We build household dishwashers and need the mains on/off push button switch that sits behind the control panel.
The user presses once for on and once more for off.

1. Both supply poles open together. Each pole opens by 3 mm or more in total, and 3 mm of air or more separates the poles.
2. Rating: 250 V AC, 16 A resistive, 4 A motor load, 50,000 operations.
3. Full travel is 3 to 5 mm, at 5 to 9 N. When on, the button stays in by at least 2 mm. A 50 N press does no harm.
4. Our harness has four 6.3 mm push-on receptacles to IEC 61210, in sleeves up to 10 mm wide. Each connection bears 80 N pushed or pulled, and 10 N across its tip.
5. The switch hangs in our steel bracket, a strip 13 mm wide and 1.8 mm thick. It enters an opening 11.2 mm square and slides along the strip into a slot 8 mm wide. The panel then closes the opening.
6. Behind the bracket there is 20 mm of depth for a body of 21 x 16 mm. The connections may span 35 mm across the body's narrow side. In front, 5 mm is free over a width of 17 mm.
7. Our button has a stem 5.5 mm square with a socket 3.3 mm square and 5.5 mm deep. When off, its mouth stands 0.7 mm in front of the bracket. The stem may enter the switch.
8. The air is damp, from -20 to +85 C. The panel keeps water off.
9. Plastics near live metal are flame class V-0.
10. We need 1,000,000 a year, at a works cost of 1.50 dollars or less.

The maker has machining, die casting, press work, moulding, sheet metal and automated assembly, and buys finishing, wire goods, fasteners and electrical components from the usual suppliers.

# The design

**What the press has to do**

One stroke of 5 mm at most has to open a 3 mm gap, build contact force and let the button fall back into a latch. The finger may feel 9 N, so the springs should stay near 8 N and leave the rest for friction. The bracket holds the switch from the front, so a 50 N press passes through the whole housing and back to the bracket.

**Two breaks in each pole**

A single moving contact would need 3 mm to close, about 1.1 mm to build force and 1.2 mm for the latch. That is 5.3 mm, over the limit. A bridge that lands on two fixed contacts halves the first figure. Each break opens 1.7 mm, 3.4 mm for the pole.

A snap mechanism would open faster, but it adds moving pieces to both poles and works against the cost aim. I let the plunger carry the bridges directly. The arc then depends on how fast the button is released, which the life test must settle.

**Tabs out of two sides**

Four tabs pointing backwards would add 8 mm to a switch 18.2 mm deep, against 20 mm of room. Four in a row on one side would span 39.9 mm at a pitch of 11.2 mm. So two tabs leave each long side, and each pole runs straight across the body. The pitch leaves 1.2 mm between 10 mm sleeves, and the tabs stand 4.9 mm apart.

**Current path**

Terminals and bridges are 0.8 mm half-hard brass, the thickness that the tabs need anyway. The terminal's neck is 3.6 mm wide: 16 / (3.6 x 0.8) = 5.6 A/mm2. The bridge is 3.2 mm wide with a half-sheared peg 2 mm across. Counting only half the thickness at the peg, it has 1.2 x 0.8 + 2 x 0.4 = 1.76 mm2, or 9.1 A/mm2. I accept up to 10.

Silver tin oxide is needed only where the arc burns, so each contact is a bought copper rivet with a faced head, 3 mm across. The brass is silver plated, because tin lies further from copper than silver does and the air is damp.

**Springs within 9 N**

With a shear modulus of 81.5 GPa, the return spring (0.35 mm wire, 3 mm outside, 31 active coils) has a rate of 0.265 N/mm. From 28 mm free it gives 2.5 N at 18.5 mm and 3.6 N at 14.5 mm. Fifteen coils with the same preload would add 1.1 N at the bottom and bring the springs alone to 9 N. So the spring is long, and runs in a bore up through the plunger.

Each contact spring (0.25 mm wire, 4 active coils) has 0.39 N/mm. It gives 1.2 N when the bridge lands, or 0.62 N per contact, and 2.1 N at full stroke. The total is 3.6 + 2 x 2.1 = 7.8 N. At full stroke the contact spring is 2.3 mm long, against 1.75 mm solid.

**A heart track and one bent wire**

A rotating ratchet sleeve would need room round the slide and more moulded teeth. A heart-shaped track in the plunger's front face needs only a wire hook and a leaf that presses it in. Three drops of 0.3 mm in the track's floor make the tip go round one way.

The notch holds the plunger about 2.8 mm in, some 1.1 mm past first contact, so worn contacts keep their force. At full stroke the plunger's foot meets the base's floor, so the hook never carries the finger's force. Latched, it carries 3.3 + 2 x 1.67 = 6.6 N from the springs.

**Three mouldings**

The base is PA6-GF30 V0, moulded round the four terminals. At this volume an insert tool pays, and no separate locks are needed. When a tab is pulled, its ledge and the rivet's tail bear on 1.4 x 0.8 + 2.1 x 0.4 = 1.96 mm2, or 41 MPa. When it is pushed, the outer ledges bear on 2.3 mm2, or 35 MPa.

Cover and plunger are unfilled PA66 V0: the cover's skirts must bend over catches, and the plunger slides on its guide and on the hook. PA6 would cost less, but at full current it suits only about 55 C.

The tools need drafted main walls near 0.9 mm, pockets under the thick floor, and slides for the base's outside, the heart track, the bridge windows, the undersides of the wings and the skirt windows.

**Hanging in the bracket**

The cover's square guide, 7.7 mm, runs in the 8 mm slot. A round step lies behind the strip and two wings catch in front of it, 2.1 mm apart. Small pips under the wings narrow this to 1.85 mm for the 1.8 mm strip. Two fingers straddle the strip's edges, and the guide's flats keep the switch from turning.

A 50 N press pulls the base away from the cover, with 25 N on each side. Two catches there bear on 2 x 1.7 x 0.56 = 1.9 mm2, so the stress is 13 MPa.

An 80 N pull on a tab asks more when only the bracket holds the cover. The tab lies 8.2 mm behind the cover's rim, and the base tips about its far edge, 12.7 mm from the catches: 80 x 8.2 / 12.7 = 52 N. A single catch would bear 55 MPa, near the yield of damp polyamide. The pair bears 27 MPa, and the skirt's legs beside the windows, 3.4 x 0.61 mm in all, 25 MPa.

The tabs lie 15 mm behind the strip, and wing and step bear on it 8 mm apart, so one wing sees 80 x 15 / 8 = 150 N, or 75 N on each arm. The load acts 1.6 mm outside the wing's stem, where the arm is 1.2 mm thick and 3.9 mm high: 75 x 1.6 / (1.2 x 3.9 x 3.9 / 6) = 39 MPa. That is why the stem is 6 mm wide. With a stem of 2.5 mm and a thinner blade, the arm would see about 140 MPa.

**Small metal**

Terminals and bridges are blanked in progressive dies, the tabs' lead-in is coined, and then both are tumbled and silver plated. Springs are coiled with closed ends and blackened. The hook is bent from 0.5 mm stainless spring wire, and the leaf is folded from 0.08 mm stainless strip.

**Closing it upside down**

1. Rivet the contacts into terminals and bridges.
2. Mould the base round the terminals and press in the leaf.
3. Pass each bridge tilted through its window in the plunger, lay it flat and fit its spring.
4. Lay the cover upside down and drop in the plunger, grease its track lightly, then drop in the hook and the return spring.
5. Press the base on until both skirts snap.

The loose pieces lie still by gravity until the base closes them in.

**Check against the brief**

1. Gap: met at nominal sizes, 2 x 1.7 = 3.4 mm per pole; the tolerances must be added up and stay within 0.4 mm. One plunger opens both poles together; any lag is to be tested. Air between poles: 4.9 mm between tabs; about 4 mm by way of the latch's metal, an estimate to be tested.
2. Rating and life: current density is within my limit; heating, motor load and 50,000 operations are to be tested.
3. Travel: met, 4 mm. Stays in: met, about 2.8 mm. Force: to be tested. The springs give 7.8 N; I estimate 8.6 N with a greased track and 9.2 N with a dry one, which would miss. The springs' tolerance comes on top, so their preload must be lowered. 50 N press: met by the sums at the catches, with 13 MPa; the wings are to be tested.
4. Tabs: 6.3 x 0.8 mm with 8 mm free, met. 80 N: not shown. The sums give 41 MPa at the terminals' seats and, with only the bracket holding the cover, 27 MPa at the catches and 39 MPa in the wings, but leave out the sharp corner where each arm meets its stem. It needs a radius and a sum of its own; 80 N on each tab is still to be tested in the bracket. 10 N across the tip puts 10 x 9.3 / 0.384 = 242 MPa in the neck: met, as half-hard brass yields above 300 MPa.
5. Bracket: met at nominal sizes, with 0.25 mm a side or more in the opening, 0.15 mm a side in the slot and 0.14 mm at each finger. The pips leave only 0.05 mm over the strip's thickness, so the fit on a thick strip is to be tested. The buyer must give the strip's tolerance, and the pips be cut to suit.
6. Room: met. The body is 18.6 x 13.7 mm and 18.2 mm deep, the tabs span 31 mm, and the front, apart from the spigot inside the button, stands out 4.3 mm over 15 mm.
7. Button: met. The spigot is 3.2 mm square and 5.2 mm high, its shoulder stands 20.6 - 19.9 = 0.7 mm in front of the strip, and the guide's bore is at least 6.3 mm wide.
8. Damp: not shown; blackened springs can rust, so they need stainless wire and new force sums. Temperature: to be tested at full current, and at -20 C for stiff grease. With 16 A flowing I estimate that PA6 would suit only about 55 C round the plunger. PA66 is usual in 16 A switches for 85 C, but its higher melting point, about 260 C against 220 C, doesn't show how much more lasting heat plunger and cover bear. The heating test must confirm 85 C, also for the base's glass-filled PA6 round the terminals; if that fails, the base needs a more heat-resistant grade.
9. Flame class: both plastics are specified as V-0, but their data sheets must show it at the thinnest walls, such as the skirt's 0.6 mm.
10. Cost: not costed; the 1.50 dollars, and tools and line for 1,000,000 a year, must be worked out. Direct-driven bridges, one brass thickness, silver tin oxide only in the rivets, PA6 in the base and snap assembly serve it; PA66 in the other two mouldings adds to it.

Known weak spots:
- If only the bracket holds the switch while a tight receptacle is fitted, a wing's arms may see 39 MPa, and more at the sharp corner, against about 55 MPa at the yield of damp polyamide. Hold the base.
- The latch has about 0.2 mm of stroke to spare, so the hook's length needs +/- 0.1 mm.
- On a dry track, a press that stops short may leave the hook on a lobe until the next press. The lobes must be made steep enough to shed it dry.
- The snaps have 0.1 mm of play, so each one is checked at the end of the line.
- The base keeps sharp inside corners between its thin walls; they need radii before the tool is cut.

design.py (build123d, millimetres) builds the pieces and their assembly, and ends with product, the parts list, where each made piece names the folder of its shop programs. Its other words: bodies: what moves as one, the first standing still; joins: how the copies of a body hold; joints: a tree, each at 0 in the pose drawn; holds_by: the pair that keeps a setting, or hand, or load; flexible: thin and springy; stops: copies that meet at the end of a range; followers: pushed along until they touch; springs: their two ends; order: each copy with the way it comes from, and how far; show: about six seconds of the product at work; stands: false if it is held, hung or bolted down; mounted: what a wall, door or bench holds; set: formed after fitting; pushed: stays until it is moved on; part_of: the larger machine; yearly: how many are made in a year; spec: the ratings, loads, sizes and flows of such a product; turn: leaves its place by turning.

FILE: design.py
"""Double-pole latching push switch for a dishwasher, 16 A 250 V AC."""
from math import asin, degrees, radians, tan

from build123d import *


DRAFT, PLAY, WALL = 0.5, 0.2, 0.9
SLOPE = tan(radians(DRAFT))
EDGE_R, CORNER_R, SMALL_R, BREAK_R = 0.4, 0.3, 0.2, 0.15

# Terminals: 6.3 x 0.8 quick-connect tabs to IEC 61210
TAB_W, STRIP_T, TAB_FREE = 6.3, 0.8, 8
TAB_HOLE_D, TAB_HOLE_BACK = 1.8, 4.25
TAB_CLIP, TAB_LEAD, TAB_BEVEL = 1, 1.25, 0.25
TAB_PITCH, TAB_TIP_Y, TAB_Z, SHOULDER = 11.2, 15.5, 3.7, 0.5
TANG_X, TANG_END_Y, TANG_R, NECK_X, NECK_Y = (3.4, 8.4), 1.6, 1.4, 7, 5.2

# Contacts: two breaks in each pole
POLE_X, TIP_Y, GAP = 4.9, 3.1, 1.7
TIP_D, TIP_H, TIP_DOME, SHANK_D, TAIL_D, TAIL_H = 3, 0.5, 8, 1.5, 2.1, 0.4
BRIDGE_W, BRIDGE_L, BRIDGE_R, PEG_D, BRIDGE_PEG_H = 3.2, 9.2, 1.4, 2, 0.4
EAR_SPAN, EAR_L, EAR_PLAY = 4.4, 1.2, 0.15
STROKE, LATCHED = 4, 2.8

# Base
BODY_L, BODY_W, RIM_Z = 18.6, 12.4, 12.3
WAIST_L, WAIST_Z, FLANGE_Z = 16.7, 6.2, 11.1
RECESS_DEPTH, RECESSES = 0.8, ((5.6, 2.7), (3.6, 3.8))
CATCH_X, CATCH_W, CATCH_H, CATCH_LAND, CATCH_OUT = 1.7, 1.7, 2.2, 0.9, 0.6  # a pair on each long side
CATCH_PLAY = (0.1, 0.15)  # under its root and tip, so that the skirt snaps home; the return spring takes it up
ROOM_L, ROOM_W, FLOOR = 15.1, 10.8, 1
CHAMBER_W, BARRIER_T, WELL_L, TRENCH_W = 3.6, 0.9, 5.6, 2.2
SEAT_W, SEAT_LAND = 4.2, 0.2
POCKET_AT, POCKET, POCKET_H = (6, 3.65), (4.8, 3.3), 2.4
POST_Y, POST_D, POST_H, POST_NOSE = 0.5, 2, 5, 0.5

# Cover
DECK_Z = 14
DECK_T = 0.7
SKIRT_W, SKIRT_TIP_W, SKIRT_END_Z = 11.1, 7.2, 6
SKIRT_T = 0.65  # leaves the least wall of 0.6 at the drafted tip
WINDOW_W, WINDOW_H, WINDOW_Z = 1.9, 2.4, 7.3
SPOT_D, SPOT_Z, SPOT_DEPTH = 2.4, 11.5, 0.05
COLLAR_L, COLLAR_W, COLLAR_CUT, COLLAR_Z = 10.5, 10.7, 1.9, 17
STEP_R, STEP_Z = 5.6, 18.1
GUIDE_W, GUIDE_CUT, GUIDE_Z = 7.7, 0.7, 20.2
END_X, END_T, END_W, WEB_T = 7.05, 0.9, 10.9, 1.2
FINGER = ((STEP_Z, END_X, END_T - 2 * (STEP_Z - DECK_Z) * SLOPE, 3), (21.5, END_X, 0.75, 2.9), (23.9, 6.95, 0.45, 2.4))  # height, x, thickness, width
WING_L, WING_TOP_L, WING_TIP_H, WING_Z, WING_ROUND, WING_LEAN = 10.4, 7, 1.5, 24.2, 2, 2
WING_OUT_R, WING_OUT_Y, WING_IN_R, WING_IN_Y = 8, 6.1, 7.8, 4.6
STEM_W, STEM_Y, PIP_X, PIP_W, PIP_H = 6, 3.4, 4.2, 1, 0.25
LIP_L, LIP_T, LIP_H, LIP_PLAY, LIP_LEAD = 3.5, 0.8, 1.2, 0.1, 5
HOLLOW_W, HOLLOW_CUT, RIB_W = 8.7, 1.4, 2.2
BEARING_W, BEARING_H, KNEE_W, LUG_T, LUG_H = 0.65, 0.7, 1.1, 0.6, 0.5

# Plunger
SLIDE_W, SLIDE_Z, SLIDE_PLAY = 6.2, 20.6, 0.25
SPIGOT = ((SLIDE_Z, 3.2, 3.2), (24.3, 3.1, 3.1), (25.8, 1.6, 2.3))  # height, length, width
SPIGOT_WEB, SPIGOT_SLOT = 1, 1.5
CARRIER_W, FRAME_L, FRAME_T, FRAME_PLAY, LEAD_IN = 5, 14.6, 1.5, 0.25, 0.3
ROOF_W, ROOF_T, ROOF_PEG_D, ROOF_PEG_H, BORE_D, BORE_Z = 3.4, 0.7, 2.4, 0.6, 3.5, 19.5

# Latch: three lanes round a heart, across and above the hook's tip at rest; the tip drops from each into the next and cannot go back
POINT, LEFT_LOBE, NOTCH, RIGHT_LOBE = (0.25, 1.2), (-0.3, 3.1), (0.4, 2.35), (0.75, 2.8)
DIVIDER = (0.15, 3.6)  # left of the notch, so that the second press sends the tip to the right
FIRST_DROP, LAST_DROP = (-0.7, 3.6), (0.8, 0.85)
TRACK_X, TRACK_TOP, TRACK_END, REST_X, MOUTH_X, TRACK_DEPTH, DROP = (-1.05, 1.55), 4.5, -1.3, 0.35, 0.8, 0.6, 0.3
ENTRY_RAMP, RETURN_RAMP = (1.2, 2.8), (2.1, 2.75)  # the return ramp lies in the straight lane, where the contact springs still push
LANES = [  # corners, and the floor as (height, drops below its highest place)
    ([(-MOUTH_X, TRACK_END), (MOUTH_X, TRACK_END), (REST_X, -0.4), (REST_X, 0), LAST_DROP, POINT, (-0.4, 2.8), LEFT_LOBE, FIRST_DROP,
      (TRACK_X[0], 3.15), (TRACK_X[0], 2.2), (-REST_X, 0.2), (-REST_X, -0.4)], [*zip(ENTRY_RAMP, (2, 0))]),
    ([LEFT_LOBE, NOTCH, RIGHT_LOBE, DIVIDER, (DIVIDER[0], TRACK_TOP), (-0.45, TRACK_TOP), (-0.45, 3.9), FIRST_DROP], [(0, 1)]),
    ([RIGHT_LOBE, (0.9, 2.55), (0.85, 2.3), POINT, LAST_DROP, (TRACK_X[1], 2.3), (TRACK_X[1], TRACK_TOP), (1.05, TRACK_TOP), DIVIDER],
     [*zip(RETURN_RAMP, (1, 2))])]
HOOK_D, HOOK_L, HOOK_R, HOOK_ARM, HOOK_TIP, HOOK_SWING = 0.5, 6.5, 0.5, 1.9, 1.1, 12
TIP_CLEAR = 0.02  # the leaf presses the tip onto the floor; it is drawn just clear of the floor's highest place
LEAF_T, LEAF_W, LEAF_R, LEAF_BACK, LEAF_ARM, LEAF_SET = 0.08, 3.1, 0.32, 6.5, 4.1, 16
PLATE_W, PLATE_H = 4.16, 6  # the leaf's back, 0.08 tight at the foot of its tapered seat

# Springs: wire, outside diameter, active coils, free length
RETURN_SPRING = (0.35, 3, 31, 28)
CONTACT_SPRING = (0.25, 3.2, 4, 7.8)

SIDE_Y = BODY_W / 2
TAB_TOP = TAB_Z + STRIP_T
TAB_HOLE = (TAB_PITCH / 2, TAB_HOLE_BACK - TAB_TIP_Y)
BRIDGE_Z = TAB_TOP + 2 * TIP_H + GAP
STOP_Z = DECK_Z - DECK_T
ROOF_Z = STOP_Z - ROOF_T
FOOT_Z = FLOOR + STROKE
BORE_W = SLIDE_W + SLIDE_PLAY
PIVOT_Z = RIM_Z + BEARING_H - HOOK_D / 2
HOOK_Y = SLIDE_W / 2 - TRACK_DEPTH + TIP_CLEAR + HOOK_TIP + HOOK_R
LEAF_Y = ROOM_W / 2 - (RIM_Z - TAB_TOP) * SLOPE
LEAF_FOLD = 180 + DRAFT - degrees(asin((LEAF_Y + LEAF_BACK * SLOPE - HOOK_Y - HOOK_D / 2 - 2 * (LEAF_R + LEAF_T)) / LEAF_ARM))
RETURN_FITTED = BORE_Z - FLOOR
CONTACT_FITTED = ROOF_Z - BRIDGE_Z - STRIP_T
POLES = {"right": POLE_X, "left": -POLE_X}
TIPS = [(x, y) for x in POLES.values() for y in (-TIP_Y, TIP_Y)]
# Front right, back right, front left, and the back left terminal
TERMINALS = [Location((0, 0, TAB_Z + STRIP_T / 2), turn) for turn in ((0, 0, 0), (180, 0, 0), (0, 180, 0), (0, 0, 180))]
FIXED_TIPS = [Location((x, y, TAB_TOP)) for x, y in TIPS]
STANDING, HANGING = (Align.CENTER, Align.MIN), (Align.CENTER, Align.MAX)
UPRIGHT = (Align.CENTER, Align.CENTER, Align.MIN)


def level(z):
    return Plane.XY.offset(z)


def downward(z):
    return Plane((0, 0, z), x_dir=(1, 0, 0), z_dir=(0, 0, -1))


def symmetric(*right):
    """A polygon from the corners of its right half."""
    return Polygon(*right, *[(-x, y) for x, y in reversed(right)], align=None)


def rounded_outline(corners):
    """A face from its corners (x, y, radius)."""
    with BuildSketch() as outline:
        Polygon(*[corner[:2] for corner in corners], align=None)
        for x, y, radius in corners:
            fillet(outline.vertices().sort_by_distance((x, y, 0))[0], radius)
    return outline.sketch


def extrude_drafted(sketch, amount, mode=Mode.ADD, angle=DRAFT):
    """Extrudes a sketch with its sides leaning in by the mould's draft."""
    plane = sketch.workplanes[0]
    for solid in extrude(amount=amount, mode=Mode.PRIVATE).solids():
        sides = [face for face in solid.faces() if abs(face.normal_at().dot(plane.z_dir)) < 0.5]
        add(solid.draft(sides, plane, angle), mode=mode)


def inserts():
    """The four terminals with their riveted contacts, as they lie in the base."""
    terminal, tip = make_terminal(), make_contact_tip()
    return [place * terminal + seat * tip for place, seat in zip(TERMINALS, FIXED_TIPS)]


def make_base():
    """Housing moulded round the terminals, with two contact chambers, a latch chamber between barriers, and a well for the plunger."""
    terminals = inserts()
    with BuildPart() as base:
        with BuildSketch(Plane.XZ) as side:
            end, waist = BODY_L / 2, WAIST_L / 2
            symmetric((end, -1), (end, WAIST_Z), (waist, WAIST_Z), (waist, FLANGE_Z), (end, FLANGE_Z), (end, DECK_Z))
            fillet([side.vertices().sort_by_distance((x, WAIST_Z, 0))[0] for x in (end, -end)], EDGE_R)
        extrude_drafted(side, SIDE_Y)
        Box(BODY_L, BODY_W, RIM_Z, align=UPRIGHT, mode=Mode.INTERSECT)
        corners = base.edges().group_by(Axis.Y)[0]
        fillet(corners.filter_by_position(Axis.Z, FLOOR, RIM_Z - PLAY), CORNER_R)
        with BuildSketch(Plane.XZ.offset(SIDE_Y)) as recess:
            for size in RECESSES:
                Rectangle(*size, align=STANDING)
            fillet(recess.vertices().filter_by_position(Axis.Y, FLOOR, RIM_Z), SMALL_R)
        extrude(amount=-RECESS_DEPTH, mode=Mode.SUBTRACT)
        for x in (-CATCH_X, CATCH_X):
            with BuildSketch(Plane.YZ.offset(x)) as catch:
                with Locations((-SIDE_Y, WINDOW_Z)):
                    Polygon((0, CATCH_PLAY[0]), (0, CATCH_H), (-CATCH_OUT, CATCH_LAND), (-CATCH_OUT, CATCH_PLAY[1]), align=None)
                fillet(catch.vertices().sort_by(Axis.Y)[2], CATCH_H)
            extrude(amount=CATCH_W / 2, both=True)
        mirror(about=Plane.XZ)  # the back is like the front

        # Contact chambers, parted by four barriers that also guide the plunger; a dovetail between the front two seats the leaf
        guide_y, lean = SLIDE_W / 2 + PLAY, (RIM_Z - TAB_TOP) * SLOPE
        with BuildSketch(downward(RIM_Z)) as room:
            RectangleRounded(ROOM_L, ROOM_W, EDGE_R)
            with GridLocations(CHAMBER_W + BARRIER_T, guide_y + SIDE_Y, 2, 2):
                Rectangle(BARRIER_T, SIDE_Y - guide_y, mode=Mode.SUBTRACT)
            with Locations((0, ROOM_W / 2)):
                symmetric((CHAMBER_W / 2, (CHAMBER_W - SEAT_W) / 2 - SEAT_LAND), (SEAT_W / 2, -SEAT_LAND), (SEAT_W / 2, 0))
        extrude_drafted(room, RIM_Z - TAB_TOP, Mode.SUBTRACT)
        # The plunger's well, trenches for its frames and a pointed post for the return spring
        with BuildSketch(downward(TAB_TOP)) as well:
            Rectangle(WELL_L, 2 * (guide_y - lean))
            Rectangle(CHAMBER_W - 2 * lean, ROOM_W - 2 * WALL)
            Rectangle(ROOM_L - 2 * lean, TRENCH_W)
        extrude_drafted(well, TAB_TOP - FLOOR, Mode.SUBTRACT)
        with Locations((0, POST_Y, FLOOR)):
            Cone(POST_D / 2, POST_D / 2 - BREAK_R, POST_H, align=UPRIGHT)
        chamfer(base.edges(Select.LAST).filter_by(GeomType.CIRCLE).sort_by(Axis.Z)[-1], POST_NOSE)
        # Cored from below; the floor stays closed under the contacts
        with BuildSketch() as pockets:
            with GridLocations(2 * POCKET_AT[0], 2 * POCKET_AT[1], 2, 2):
                RectangleRounded(*POCKET, EDGE_R)
        extrude_drafted(pockets, POCKET_H, Mode.SUBTRACT)
        add(terminals, mode=Mode.SUBTRACT)
    return base.part


def wing():
    """Front bayonet wing of the cover: a curved blade on a stem, with a detent pip under each arm."""
    height = WING_Z - STEP_Z
    with BuildPart() as blade:
        with BuildSketch(level(STEP_Z)) as outside:
            with Locations((0, WING_OUT_R - WING_OUT_Y)):
                Circle(WING_OUT_R)
            Rectangle(BODY_L, COLLAR_W, mode=Mode.INTERSECT)
        extrude_drafted(outside, height, angle=WING_LEAN)
        with BuildSketch(level(STEP_Z)) as inside:
            with Locations((0, WING_IN_R - WING_IN_Y)):
                Circle(WING_IN_R)
            with Locations((0, -STEM_Y)):
                RectangleRounded(STEM_W, COLLAR_W, CORNER_R, align=HANGING, mode=Mode.SUBTRACT)
        extrude_drafted(inside, height, Mode.SUBTRACT, -DRAFT)
        with BuildSketch(Plane.XZ) as face:
            symmetric((STEM_W / 2, STEP_Z), (STEM_W / 2, GUIDE_Z), (PIP_X - PIP_W / 2, GUIDE_Z), (PIP_X, GUIDE_Z - PIP_H),
                      (PIP_X + PIP_W / 2, GUIDE_Z), (WING_L / 2, GUIDE_Z), (WING_L / 2, GUIDE_Z + WING_TIP_H), (WING_TOP_L / 2, WING_Z))
            fillet(face.vertices().group_by(Axis.Y)[-1], WING_ROUND)
            fillet(face.vertices().group_by(Axis.Y)[1], EDGE_R)
        extrude(amount=SIDE_Y, mode=Mode.INTERSECT)
    return blade.part


def skirt():
    """Front snap skirt of the cover, with the windows that take the base's catches and a shallow round spot above them."""
    with BuildPart() as flap:
        with BuildSketch(Plane.YZ) as section:
            tip = SIDE_Y + (RIM_Z - SKIRT_END_Z) * SLOPE
            Polygon((-tip, SKIRT_END_Z), (-SIDE_Y, RIM_Z), (WALL - SIDE_Y, RIM_Z), (WALL - SIDE_Y, DECK_Z),
                    (-SIDE_Y - SKIRT_T, DECK_Z), (-SIDE_Y - SKIRT_T, SKIRT_END_Z), align=None)
            fillet(section.vertices().sort_by_distance((-BODY_W, DECK_Z, 0))[0], EDGE_R)
            chamfer(section.vertices().sort_by_distance((-tip, SKIRT_END_Z, 0))[0], PLAY)  # lead-in
        extrude(amount=SKIRT_W / 2, both=True)
        with BuildSketch(Plane.XZ) as face:
            symmetric((SKIRT_TIP_W / 2, SKIRT_END_Z), (SKIRT_TIP_W / 2, WINDOW_Z), (SKIRT_W / 2, RIM_Z), (SKIRT_W / 2, DECK_Z))
            fillet(face.vertices().group_by(Axis.Y)[0], CORNER_R)
            with Locations((-CATCH_X, WINDOW_Z), (CATCH_X, WINDOW_Z)):
                Rectangle(WINDOW_W, WINDOW_H, align=STANDING, mode=Mode.SUBTRACT)
        extrude(amount=BODY_W, mode=Mode.INTERSECT)
        with BuildSketch(Plane.XZ.offset(SIDE_Y + SKIRT_T)):
            with Locations((0, SPOT_Z)):
                Circle(SPOT_D / 2)
        extrude(amount=-SPOT_DEPTH, mode=Mode.SUBTRACT)
    return flap.part


def end_wall():
    """Right end wall of the cover, with its finger and the web that ties it to the collar."""
    with BuildPart() as wall:
        with BuildSketch(level(DECK_Z)) as plan:
            with Locations((END_X, 0)):
                RectangleRounded(END_T, END_W, SMALL_R)
                Rectangle(END_X - COLLAR_L / 2 + PLAY, WEB_T, align=(Align.MAX, Align.CENTER))
        extrude_drafted(plan, STEP_Z - DECK_Z)
        for z, x, thick, wide in FINGER:
            with BuildSketch(level(z)):
                with Locations((x, 0)):
                    RectangleRounded(thick, wide, SMALL_R)
        loft(ruled=True)
        fillet(wall.edges().group_by(Axis.Z)[-1], BREAK_R)
    return wall.part


def make_cover():
    """Lid with snap skirts, the plunger's guide, and the bayonet that fixes the switch in its bracket."""
    features = [wing(), skirt(), end_wall()]
    with BuildPart(level(DECK_Z)) as step:
        Cylinder(STEP_R, STEP_Z - DECK_Z, align=UPRIGHT)
        fillet(step.edges().sort_by(Axis.Z)[-1], SMALL_R)
        Box(COLLAR_L, COLLAR_W, STEP_Z - DECK_Z, align=UPRIGHT, mode=Mode.INTERSECT)
    with BuildPart() as cover:
        with BuildSketch(level(RIM_Z)):
            RectangleRounded(BODY_L, BODY_W, EDGE_R + SMALL_R)
        extrude(amount=DECK_Z - RIM_Z)
        fillet(cover.edges().group_by(Axis.Z)[-1], EDGE_R)
        # Collar, round step and guide
        with BuildSketch(level(DECK_Z)) as collar:
            Rectangle(COLLAR_L, COLLAR_W)
            chamfer(collar.vertices(), COLLAR_CUT)
            fillet(collar.vertices(), EDGE_R)
        extrude(amount=COLLAR_Z - DECK_Z)
        fillet(cover.edges().group_by(Axis.Z)[-1], SMALL_R)
        add(step.part)
        with BuildSketch(level(STEP_Z)) as guide:
            Rectangle(GUIDE_W, GUIDE_W)
            chamfer(guide.vertices(), GUIDE_CUT)
        extrude(amount=GUIDE_Z - STEP_Z)
        fillet(cover.edges().group_by(Axis.Z)[-1], SMALL_R)
        with PolarLocations(0, 2):
            add(features)

        # Hollow underside; its ribs guide the plunger
        with BuildSketch(level(RIM_Z)):
            RectangleRounded(ROOM_L, HOLLOW_W, EDGE_R)
            Rectangle(RIB_W, BODY_W, mode=Mode.SUBTRACT)
        extrude(amount=STOP_Z - RIM_Z, mode=Mode.SUBTRACT)
        with BuildSketch(level(STOP_Z)) as hollow:
            Rectangle(HOLLOW_W, HOLLOW_W)
            chamfer(hollow.vertices(), HOLLOW_CUT)
            Rectangle(RIB_W, BODY_W, mode=Mode.SUBTRACT)
            Rectangle(BODY_L, WEB_T, mode=Mode.SUBTRACT)
        extrude_drafted(hollow, COLLAR_Z - WALL - STOP_Z, Mode.SUBTRACT)
        with BuildSketch(level(RIM_Z)) as bore:
            RectangleRounded(BORE_W, BORE_W, EDGE_R)
        extrude_drafted(bore, GUIDE_Z - RIM_Z, Mode.SUBTRACT)
        # The hook's bearing: a blind groove that the base's rim closes, and a lug behind the knee that keeps the arm in it
        with BuildSketch(level(RIM_Z)):
            with Locations((0, -BORE_W / 2 - LUG_T)):
                Rectangle(BEARING_W, SIDE_Y - BORE_W / 2 - LUG_T, align=HANGING)
                Rectangle(KNEE_W, HOOK_R + HOOK_D / 2, align=HANGING)
        extrude(amount=BEARING_H, mode=Mode.SUBTRACT)
        with BuildSketch(downward(RIM_Z)) as lug:
            with Locations((0, BORE_W / 2)):
                Rectangle(RIB_W, LUG_T, align=STANDING)
        extrude_drafted(lug, LUG_H, angle=LIP_LEAD)
        # Lips that locate it in the base
        with BuildSketch(downward(RIM_Z)) as lips:
            with GridLocations(ROOM_L - LIP_L - 2 * LIP_PLAY, ROOM_W - LIP_T - 2 * LIP_PLAY, 2, 2):
                RectangleRounded(LIP_L, LIP_T, CORNER_R)
        extrude_drafted(lips, LIP_H, angle=LIP_LEAD)
    return cover.part


def lane(corners, floor):
    """One lane of the latch track, to be sunk into the plunger's front"""
    face, rest = -SLIDE_W / 2, PIVOT_Z - HOOK_L
    bed = [(TRACK_DEPTH + drops * DROP, height) for height, drops in floor]
    with BuildPart() as sunk:
        with BuildSketch(Plane.XZ) as outline:
            with Locations((0, rest)):
                Polygon(*corners, align=None)
            if NOTCH in corners:  # a round seat for the wire, so that it doesn't wedge the lobes apart
                fillet(outline.vertices().sort_by(Axis.Y)[0], CORNER_R)
        extrude(amount=SLIDE_W)
        with BuildSketch(Plane.YZ):
            with Locations((face, rest)):
                Polygon((0, -rest), (bed[0][0], -rest), *bed, (bed[-1][0], HOOK_L), (0, HOOK_L), align=None)
        extrude(amount=SLIDE_W, both=True, mode=Mode.INTERSECT)
    return sunk.part

def make_plunger():
    """Square slide with the button's spigot above, and the carrier for bridges, springs and latch below."""
    track = [lane(*sizes) for sizes in LANES]
    with BuildPart() as plunger:
        with BuildSketch(level(ROOF_Z)) as slide:
            RectangleRounded(SLIDE_W, SLIDE_W, EDGE_R)
        extrude_drafted(slide, SLIDE_Z - ROOF_Z)
        fillet(plunger.edges().group_by(Axis.Z)[-1], BREAK_R)
        for z, length, width in SPIGOT:
            with BuildSketch(level(z)):
                RectangleRounded(length, width, SMALL_R)
        loft(ruled=True)
        with BuildSketch(level(SLIDE_Z)) as slots:
            with GridLocations(SLIDE_W + SPIGOT_WEB, 0, 2, 1):
                RectangleRounded(SLIDE_W, SPIGOT_SLOT, SMALL_R)
        extrude_drafted(slots, SPIGOT[-1][0] - SLIDE_Z, Mode.SUBTRACT, -DRAFT)

        # Carrier with a window for each bridge; its foot is the lower stop, the roofs are the upper; foot and sills lead into the well
        with Locations((0, 0, BRIDGE_Z - WALL)):
            Box(FRAME_L, FRAME_T, ROOF_Z - BRIDGE_Z + WALL, align=UPRIGHT)
        chamfer(plunger.edges().group_by(Axis.Z)[0], LEAD_IN)
        with Locations((0, 0, FOOT_Z)):
            Box(CARRIER_W, SLIDE_W, ROOF_Z - FOOT_Z, align=UPRIGHT)
        with BuildSketch(level(FOOT_Z)) as bore:  # for the return spring, set back to clear the heart track
            with Locations((0, POST_Y)):
                Circle(BORE_D / 2)
        extrude_drafted(bore, BORE_Z - FOOT_Z, Mode.SUBTRACT)
        chamfer(plunger.edges().group_by(Axis.Z)[0].filter_by(GeomType.LINE), LEAD_IN)
        chamfer(plunger.edges().group_by(Axis.Z)[0].filter_by(GeomType.CIRCLE), BREAK_R)
        with Locations((POLE_X, 0, BRIDGE_Z), (-POLE_X, 0, BRIDGE_Z)):
            Box(BRIDGE_W + FRAME_PLAY, FRAME_T, ROOF_Z - BRIDGE_Z, align=UPRIGHT, mode=Mode.SUBTRACT)
        with GridLocations(FRAME_L / 2 + CARRIER_W / 2, 0, 2, 1), Locations((0, 0, ROOF_Z)):
            Box((FRAME_L - CARRIER_W) / 2, ROOF_W, ROOF_T, align=UPRIGHT)
        with BuildSketch(downward(ROOF_Z)):
            with GridLocations(2 * POLE_X, 0, 2, 1):
                Circle(ROOF_PEG_D / 2)
        extrude(amount=ROOF_PEG_H)
        add(track, mode=Mode.SUBTRACT)
    return plunger.part


def terminal_outline():
    """Corners (x, y, radius) of the front right terminal."""
    inner, outer = (TAB_PITCH - TAB_W) / 2, (TAB_PITCH + TAB_W) / 2
    left, right = TANG_X
    lead, root = TAB_LEAD - TAB_TIP_Y, TAB_FREE - TAB_TIP_Y
    return [(inner, lead, EDGE_R), (inner + TAB_CLIP, -TAB_TIP_Y, EDGE_R), (outer - TAB_CLIP, -TAB_TIP_Y, EDGE_R), (outer, lead, EDGE_R),
            (outer, root, SMALL_R), (outer + SHOULDER, root, SMALL_R), (outer + SHOULDER, -SIDE_Y, SMALL_R),
            (NECK_X, -SIDE_Y, CORNER_R), (NECK_X, -NECK_Y, CORNER_R), (right, -NECK_Y, SMALL_R), (right, -TANG_END_Y, EDGE_R),
            (left, -TANG_END_Y, TANG_R), (left, -SIDE_Y, CORNER_R), (inner, -SIDE_Y, SMALL_R)]


def make_terminal():
    """Tab with a tang that carries the fixed contact and is keyed in the base's side and end walls; turned over, it is the other hand."""
    outline = rounded_outline(terminal_outline())
    with BuildPart() as terminal:
        with BuildSketch():
            add(outline)
            with Locations(TAB_HOLE):
                Circle(TAB_HOLE_D / 2, mode=Mode.SUBTRACT)
            with Locations(TIPS[0]):
                Circle(SHANK_D / 2, mode=Mode.SUBTRACT)
        extrude(amount=STRIP_T / 2, both=True)
        with BuildSketch(Plane.YZ):
            with Locations((-TAB_TIP_Y, STRIP_T / 2)):
                Polygon((0, 0), (0, -TAB_BEVEL), (TAB_LEAD, 0), align=None)
            mirror(about=Plane.XZ)
        extrude(amount=BODY_L, mode=Mode.SUBTRACT)
    return terminal.part


def bridge_outline():
    """Corners (x, y, radius) of a bridge."""
    side, ear, notch = BRIDGE_W / 2, EAR_SPAN / 2, (FRAME_T + EAR_PLAY) / 2
    quarter = [(side, notch, BREAK_R), (ear, notch, SMALL_R), (ear, notch + EAR_L, SMALL_R), (side, notch + EAR_L, SMALL_R), (side, BRIDGE_L / 2, BRIDGE_R)]
    half = quarter + [(-x, y, radius) for x, y, radius in reversed(quarter)]
    return half + [(-x, -y, radius) for x, y, radius in half]


def make_bridge():
    """Contact bridge: four ears straddle the posts of its window, and a half-sheared peg seats its spring"""
    outline = rounded_outline(bridge_outline())
    with BuildPart() as bridge:
        with BuildSketch():
            add(outline)
            with GridLocations(0, 2 * TIP_Y, 1, 2):
                Circle(SHANK_D / 2, mode=Mode.SUBTRACT)
        extrude(amount=STRIP_T)
        Cylinder(PEG_D / 2, STRIP_T + BRIDGE_PEG_H, align=UPRIGHT)
        Cylinder(PEG_D / 2, BRIDGE_PEG_H, align=UPRIGHT, mode=Mode.SUBTRACT)
    return bridge.part


def make_contact_tip():
    """Domed contact rivet, headed over behind the strip"""
    with BuildPart() as tip:
        Cylinder(TIP_D / 2, TIP_H, align=UPRIGHT)
        with Locations((0, 0, TIP_H - TIP_DOME)):
            Sphere(TIP_DOME, mode=Mode.INTERSECT)
        with Locations((0, 0, -STRIP_T - TAIL_H)):
            Cylinder(SHANK_D / 2, STRIP_T + TAIL_H, align=UPRIGHT)
            Cylinder(TAIL_D / 2, TAIL_H, align=UPRIGHT)
        fillet(tip.edges().group_by(Axis.Z)[0], SMALL_R)
    return tip.part


def make_hook():
    """Z-shaped latch wire: the upper arm pivots in the cover, the lower one is cut square and rides in the track"""
    with BuildPart() as hook:
        with BuildLine(Plane.YZ) as path:
            FilletPolyline((-HOOK_ARM, 0), (0, 0), (0, -HOOK_L), (HOOK_R + HOOK_TIP, -HOOK_L), radius=HOOK_R)
        with BuildSketch(Plane.XZ.offset(HOOK_ARM)):
            Circle(HOOK_D / 2)
        sweep(path=path.line)
    return hook.part


def make_hook_leaf():
    """Hairpin leaf: its wide back is pressed into the base's dovetail, its arm presses the hook onto the track's floor"""
    with BuildPart() as leaf:
        with BuildLine(Plane.YZ) as path:
            back = Line((LEAF_T / 2, 0), (LEAF_T / 2, LEAF_BACK))
            fold = JernArc(back @ 1, back % 1, LEAF_R + LEAF_T / 2, -LEAF_FOLD)
            Line(fold @ 1, fold @ 1 + (fold % 1) * LEAF_ARM)
        with BuildSketch():
            Rectangle(LEAF_W, LEAF_T, align=STANDING)
        sweep(path=path.line)
        with BuildSketch(Plane.XZ):
            symmetric((LEAF_W / 2, 0), (PLATE_W / 2, (PLATE_W - LEAF_W) / 2), (PLATE_W / 2, PLATE_H))
        extrude(amount=-LEAF_T)
    return leaf.part


def coil(wire, outside, length):
    with BuildPart() as spring:
        with BuildSketch():
            Circle(outside / 2)
            Circle(outside / 2 - wire, mode=Mode.SUBTRACT)
        extrude(amount=length)
    return spring.part


def make_return_spring():
    return coil(*RETURN_SPRING[:2], RETURN_FITTED)


def make_contact_spring():
    return coil(*CONTACT_SPRING[:2], CONTACT_FITTED)


if __name__ == "__main__":
    terminal, bridge, tip, contact_spring = make_terminal(), make_bridge(), make_contact_tip(), make_contact_spring()
    assembly = Compound(children=[
        Location() * make_base(),  # Base-1
        Location() * make_cover(),  # Cover-1
        Location() * make_plunger(),  # Plunger-1
        *[place * terminal for place in TERMINALS],  # Terminal
        *[place * tip for place in FIXED_TIPS],  # Contact tip
        *[Location((x, y, BRIDGE_Z), (180, 0, 0)) * tip for x, y in TIPS],  # Contact tip
        *[Location((x, 0, BRIDGE_Z)) * bridge for x in POLES.values()],  # Bridge
        *[Location((x, 0, BRIDGE_Z + STRIP_T)) * contact_spring for x in POLES.values()],  # Contact spring
        Location((0, POST_Y, FLOOR)) * make_return_spring(),  # Return spring-1
        Location((0, -HOOK_Y, PIVOT_Z)) * make_hook(),  # Hook-1
        Location((0, -LEAF_Y, TAB_TOP), (DRAFT, 0, 0)) * make_hook_leaf(),  # Hook leaf-1
    ])

BEIGE = "#d2c5b8 plastic"
UP, DOWN = [0, 0, 1], [0, 0, -1]
product = {
    "name": "Double-pole latching push switch",
    "yearly": 1000000,
    "part_of": "dishwasher",
    "stands": False,
    "mounted": ["Cover-1"],  # by its wings, in the appliance's bracket
    "pieces": {
        "Base": {"folder": "base", "material": "PA6-GF30 V0", "finish": BEIGE},
        "Cover": {"folder": "cover", "material": "PA66 V0", "finish": BEIGE},
        "Plunger": {"folder": "plunger", "material": "PA66 V0", "finish": BEIGE},
        "Terminal": {"folder": "terminal", "material": "brass C260", "finish": "silver"},
        "Bridge": {"folder": "bridge", "material": "brass C260", "finish": "silver"},
        # A bimetal rivet ordered in this size; drawn as one solid, its shank swollen to fill the hole
        "Contact tip": {"bought": "silver-tin-oxide contact rivet 3 x 0.5, shank 1.45 x 1.6", "material": "copper, faced with silver tin oxide",
                        "finish": "silver", "grams": 0.05, "set": True},
        "Contact spring": {"folder": "contact_spring", "material": "spring steel", "finish": "blackened steel"},
        "Return spring": {"folder": "return_spring", "material": "spring steel", "finish": "blackened steel"},
        "Hook": {"folder": "hook", "material": "stainless spring steel 301", "finish": "stainless steel"},
        "Hook leaf": {"folder": "hook_leaf", "material": "stainless spring steel 301", "finish": "stainless steel", "flexible": True},
    },
    "bodies": {
        "housing": ["Base-1"],
        "plunger": ["Plunger-1"],
        "right bridge": ["Bridge-1", "Contact tip-5", "Contact tip-6"],
        "left bridge": ["Bridge-2", "Contact tip-7", "Contact tip-8"],
        "hook": ["Hook-1"],
    },
    "joins": [
        ["Cover-1", "Base-1", "snap"],
        *[["Base-1", f"Terminal-{n}", "overmould"] for n in (1, 2, 3, 4)],
        ["Hook leaf-1", "Base-1", "press"],
        *[[f"Contact tip-{n}", f"Terminal-{n}", "stake"] for n in (1, 2, 3, 4)],
        *[[f"Contact tip-{n}", f"Bridge-{(n - 3) // 2}", "stake"] for n in (5, 6, 7, 8)],
    ],
    "joints": [
        # The hook holds the plunger at the latched position only; from anywhere else it springs back
        {"name": "press", "type": "slide", "on": "housing", "moves": "plunger", "at": [0, 0, GUIDE_Z], "axis": [0, 0, -1], "range": [0, STROKE],
         "holds_by": ["Hook-1", "Plunger-1"]},
        # A bridge also rocks in its window until both its tips bear
        *[{"name": f"{side} lift", "type": "slide", "on": "plunger", "moves": f"{side} bridge", "at": [x, 0, BRIDGE_Z], "axis": UP,
           "range": [0, STROKE - GAP]} for side, x in POLES.items()],
        # The leaf also pushes the hook's tip up to 0.6 further in, over the track's drops; only its swing is a joint
        {"name": "latch", "type": "hinge", "on": "housing", "moves": "hook", "at": [0, -ROOM_W / 2, PIVOT_Z], "axis": [0, -1, 0],
         "range": [-HOOK_SWING, HOOK_SWING]},
    ],
    "stops": [
        {"joint": "press", "at": 0, "between": ["Plunger-1", "Cover-1"]},
        {"joint": "press", "at": STROKE, "between": ["Plunger-1", "Base-1"]},
        *[{"joint": f"{side} lift", "at": 0, "between": [f"Bridge-{n}", "Plunger-1"]} for n, side in enumerate(POLES, 1)],
    ],
    "followers": [
        {"joint": "right lift", "between": ["Contact tip-5", "Contact tip-1"], "toward": -1},
        {"joint": "left lift", "between": ["Contact tip-7", "Contact tip-3"], "toward": -1},
        {"joint": "latch", "between": ["Hook-1", "Plunger-1"], "pushed": True},
    ],
    "springs": [
        {"copy": "Return spring-1", "from": ["housing", [0, POST_Y, FLOOR]], "to": ["plunger", [0, POST_Y, BORE_Z]]},
        *[{"copy": f"Contact spring-{n}", "from": [f"{side} bridge", [x, 0, BRIDGE_Z + STRIP_T]], "to": ["plunger", [x, 0, ROOF_Z]]}
          for n, (side, x) in enumerate(POLES.items(), 1)],
    ],
    "order": [
        *[{"group": f"terminal {n}", "steps": [
            {"put": [f"Terminal-{n}"]},
            {"put": [f"Contact tip-{n}"], "from": UP, "travel": 5}]} for n in (1, 2, 3, 4)],
        {"group": "base", "steps": [
            {"put": [f"@terminal {n}" for n in (1, 2, 3, 4)]},
            {"put": ["Base-1"], "from": DOWN, "travel": 12},  # moulded round them
            {"put": ["Hook leaf-1"], "from": UP, "travel": 12}]},
        *[{"group": f"bridge {n}", "steps": [
            {"put": [f"Bridge-{n}"]},
            {"put": [f"Contact tip-{2 * n + 3}", f"Contact tip-{2 * n + 4}"], "from": DOWN, "travel": 5}]} for n in (1, 2)],
        # A bridge goes through its window tilted and is laid flat; the springs are squeezed past their pegs
        {"group": "carriage", "steps": [
            {"put": ["Plunger-1"]},
            *[{"put": [f"@bridge {n}"], "turn": {"at": [x + way * BRIDGE_W / 2, 0, BRIDGE_Z + STRIP_T], "axis": [0, way, 0], "angle": 60},
               "path": [[-way * 0.45, 0, 0.4], [0, -12, 0]]} for n, x, way in ((1, POLE_X, 1), (2, -POLE_X, -1))],
            {"put": ["Contact spring-1", "Contact spring-2"], "from": [0, -1, 0], "travel": 10}]},
        # The cover lies upside down in the nest: the plunger rests on its stop, and the hook in its groove and track, until the base closes them in
        {"put": ["Cover-1"]},
        {"put": ["@carriage"], "from": DOWN, "travel": 22},
        {"put": ["Hook-1"], "from": DOWN, "travel": 10},
        {"put": ["Return spring-1"], "from": DOWN, "travel": 18},
        {"put": ["@base"], "from": DOWN, "travel": 15},
    ],
    "show": [
        {"move": {"press": STROKE}, "seconds": 1.4},
        {"move": {"press": LATCHED}, "seconds": 0.8},
        {"move": {"press": LATCHED}, "seconds": 1.4},
        {"move": {"press": STROKE}, "seconds": 0.8},
        {"move": {"press": 0}, "seconds": 1.6},
    ],
    "spec": {
        "size": [18.6, 31, 25.8],
        "grams": 6,
        "volts": 250,
        "watts": 4000,  # the load that it switches, not its own
        "work": [{"drive": "press", "by": "finger", "out": "right lift", "travel": STROKE - GAP}],
        "loads": [{"joint": "press", "newtons": 50},
                  *[{"on": "Terminal-1", "newtons": newtons, "way": way, "at": [TAB_PITCH / 2, -TAB_TIP_Y, TAB_Z + STRIP_T / 2]}
                    for newtons, way in ((80, [0, 1, 0]), (80, [0, -1, 0]), (10, DOWN))]],
    },
}
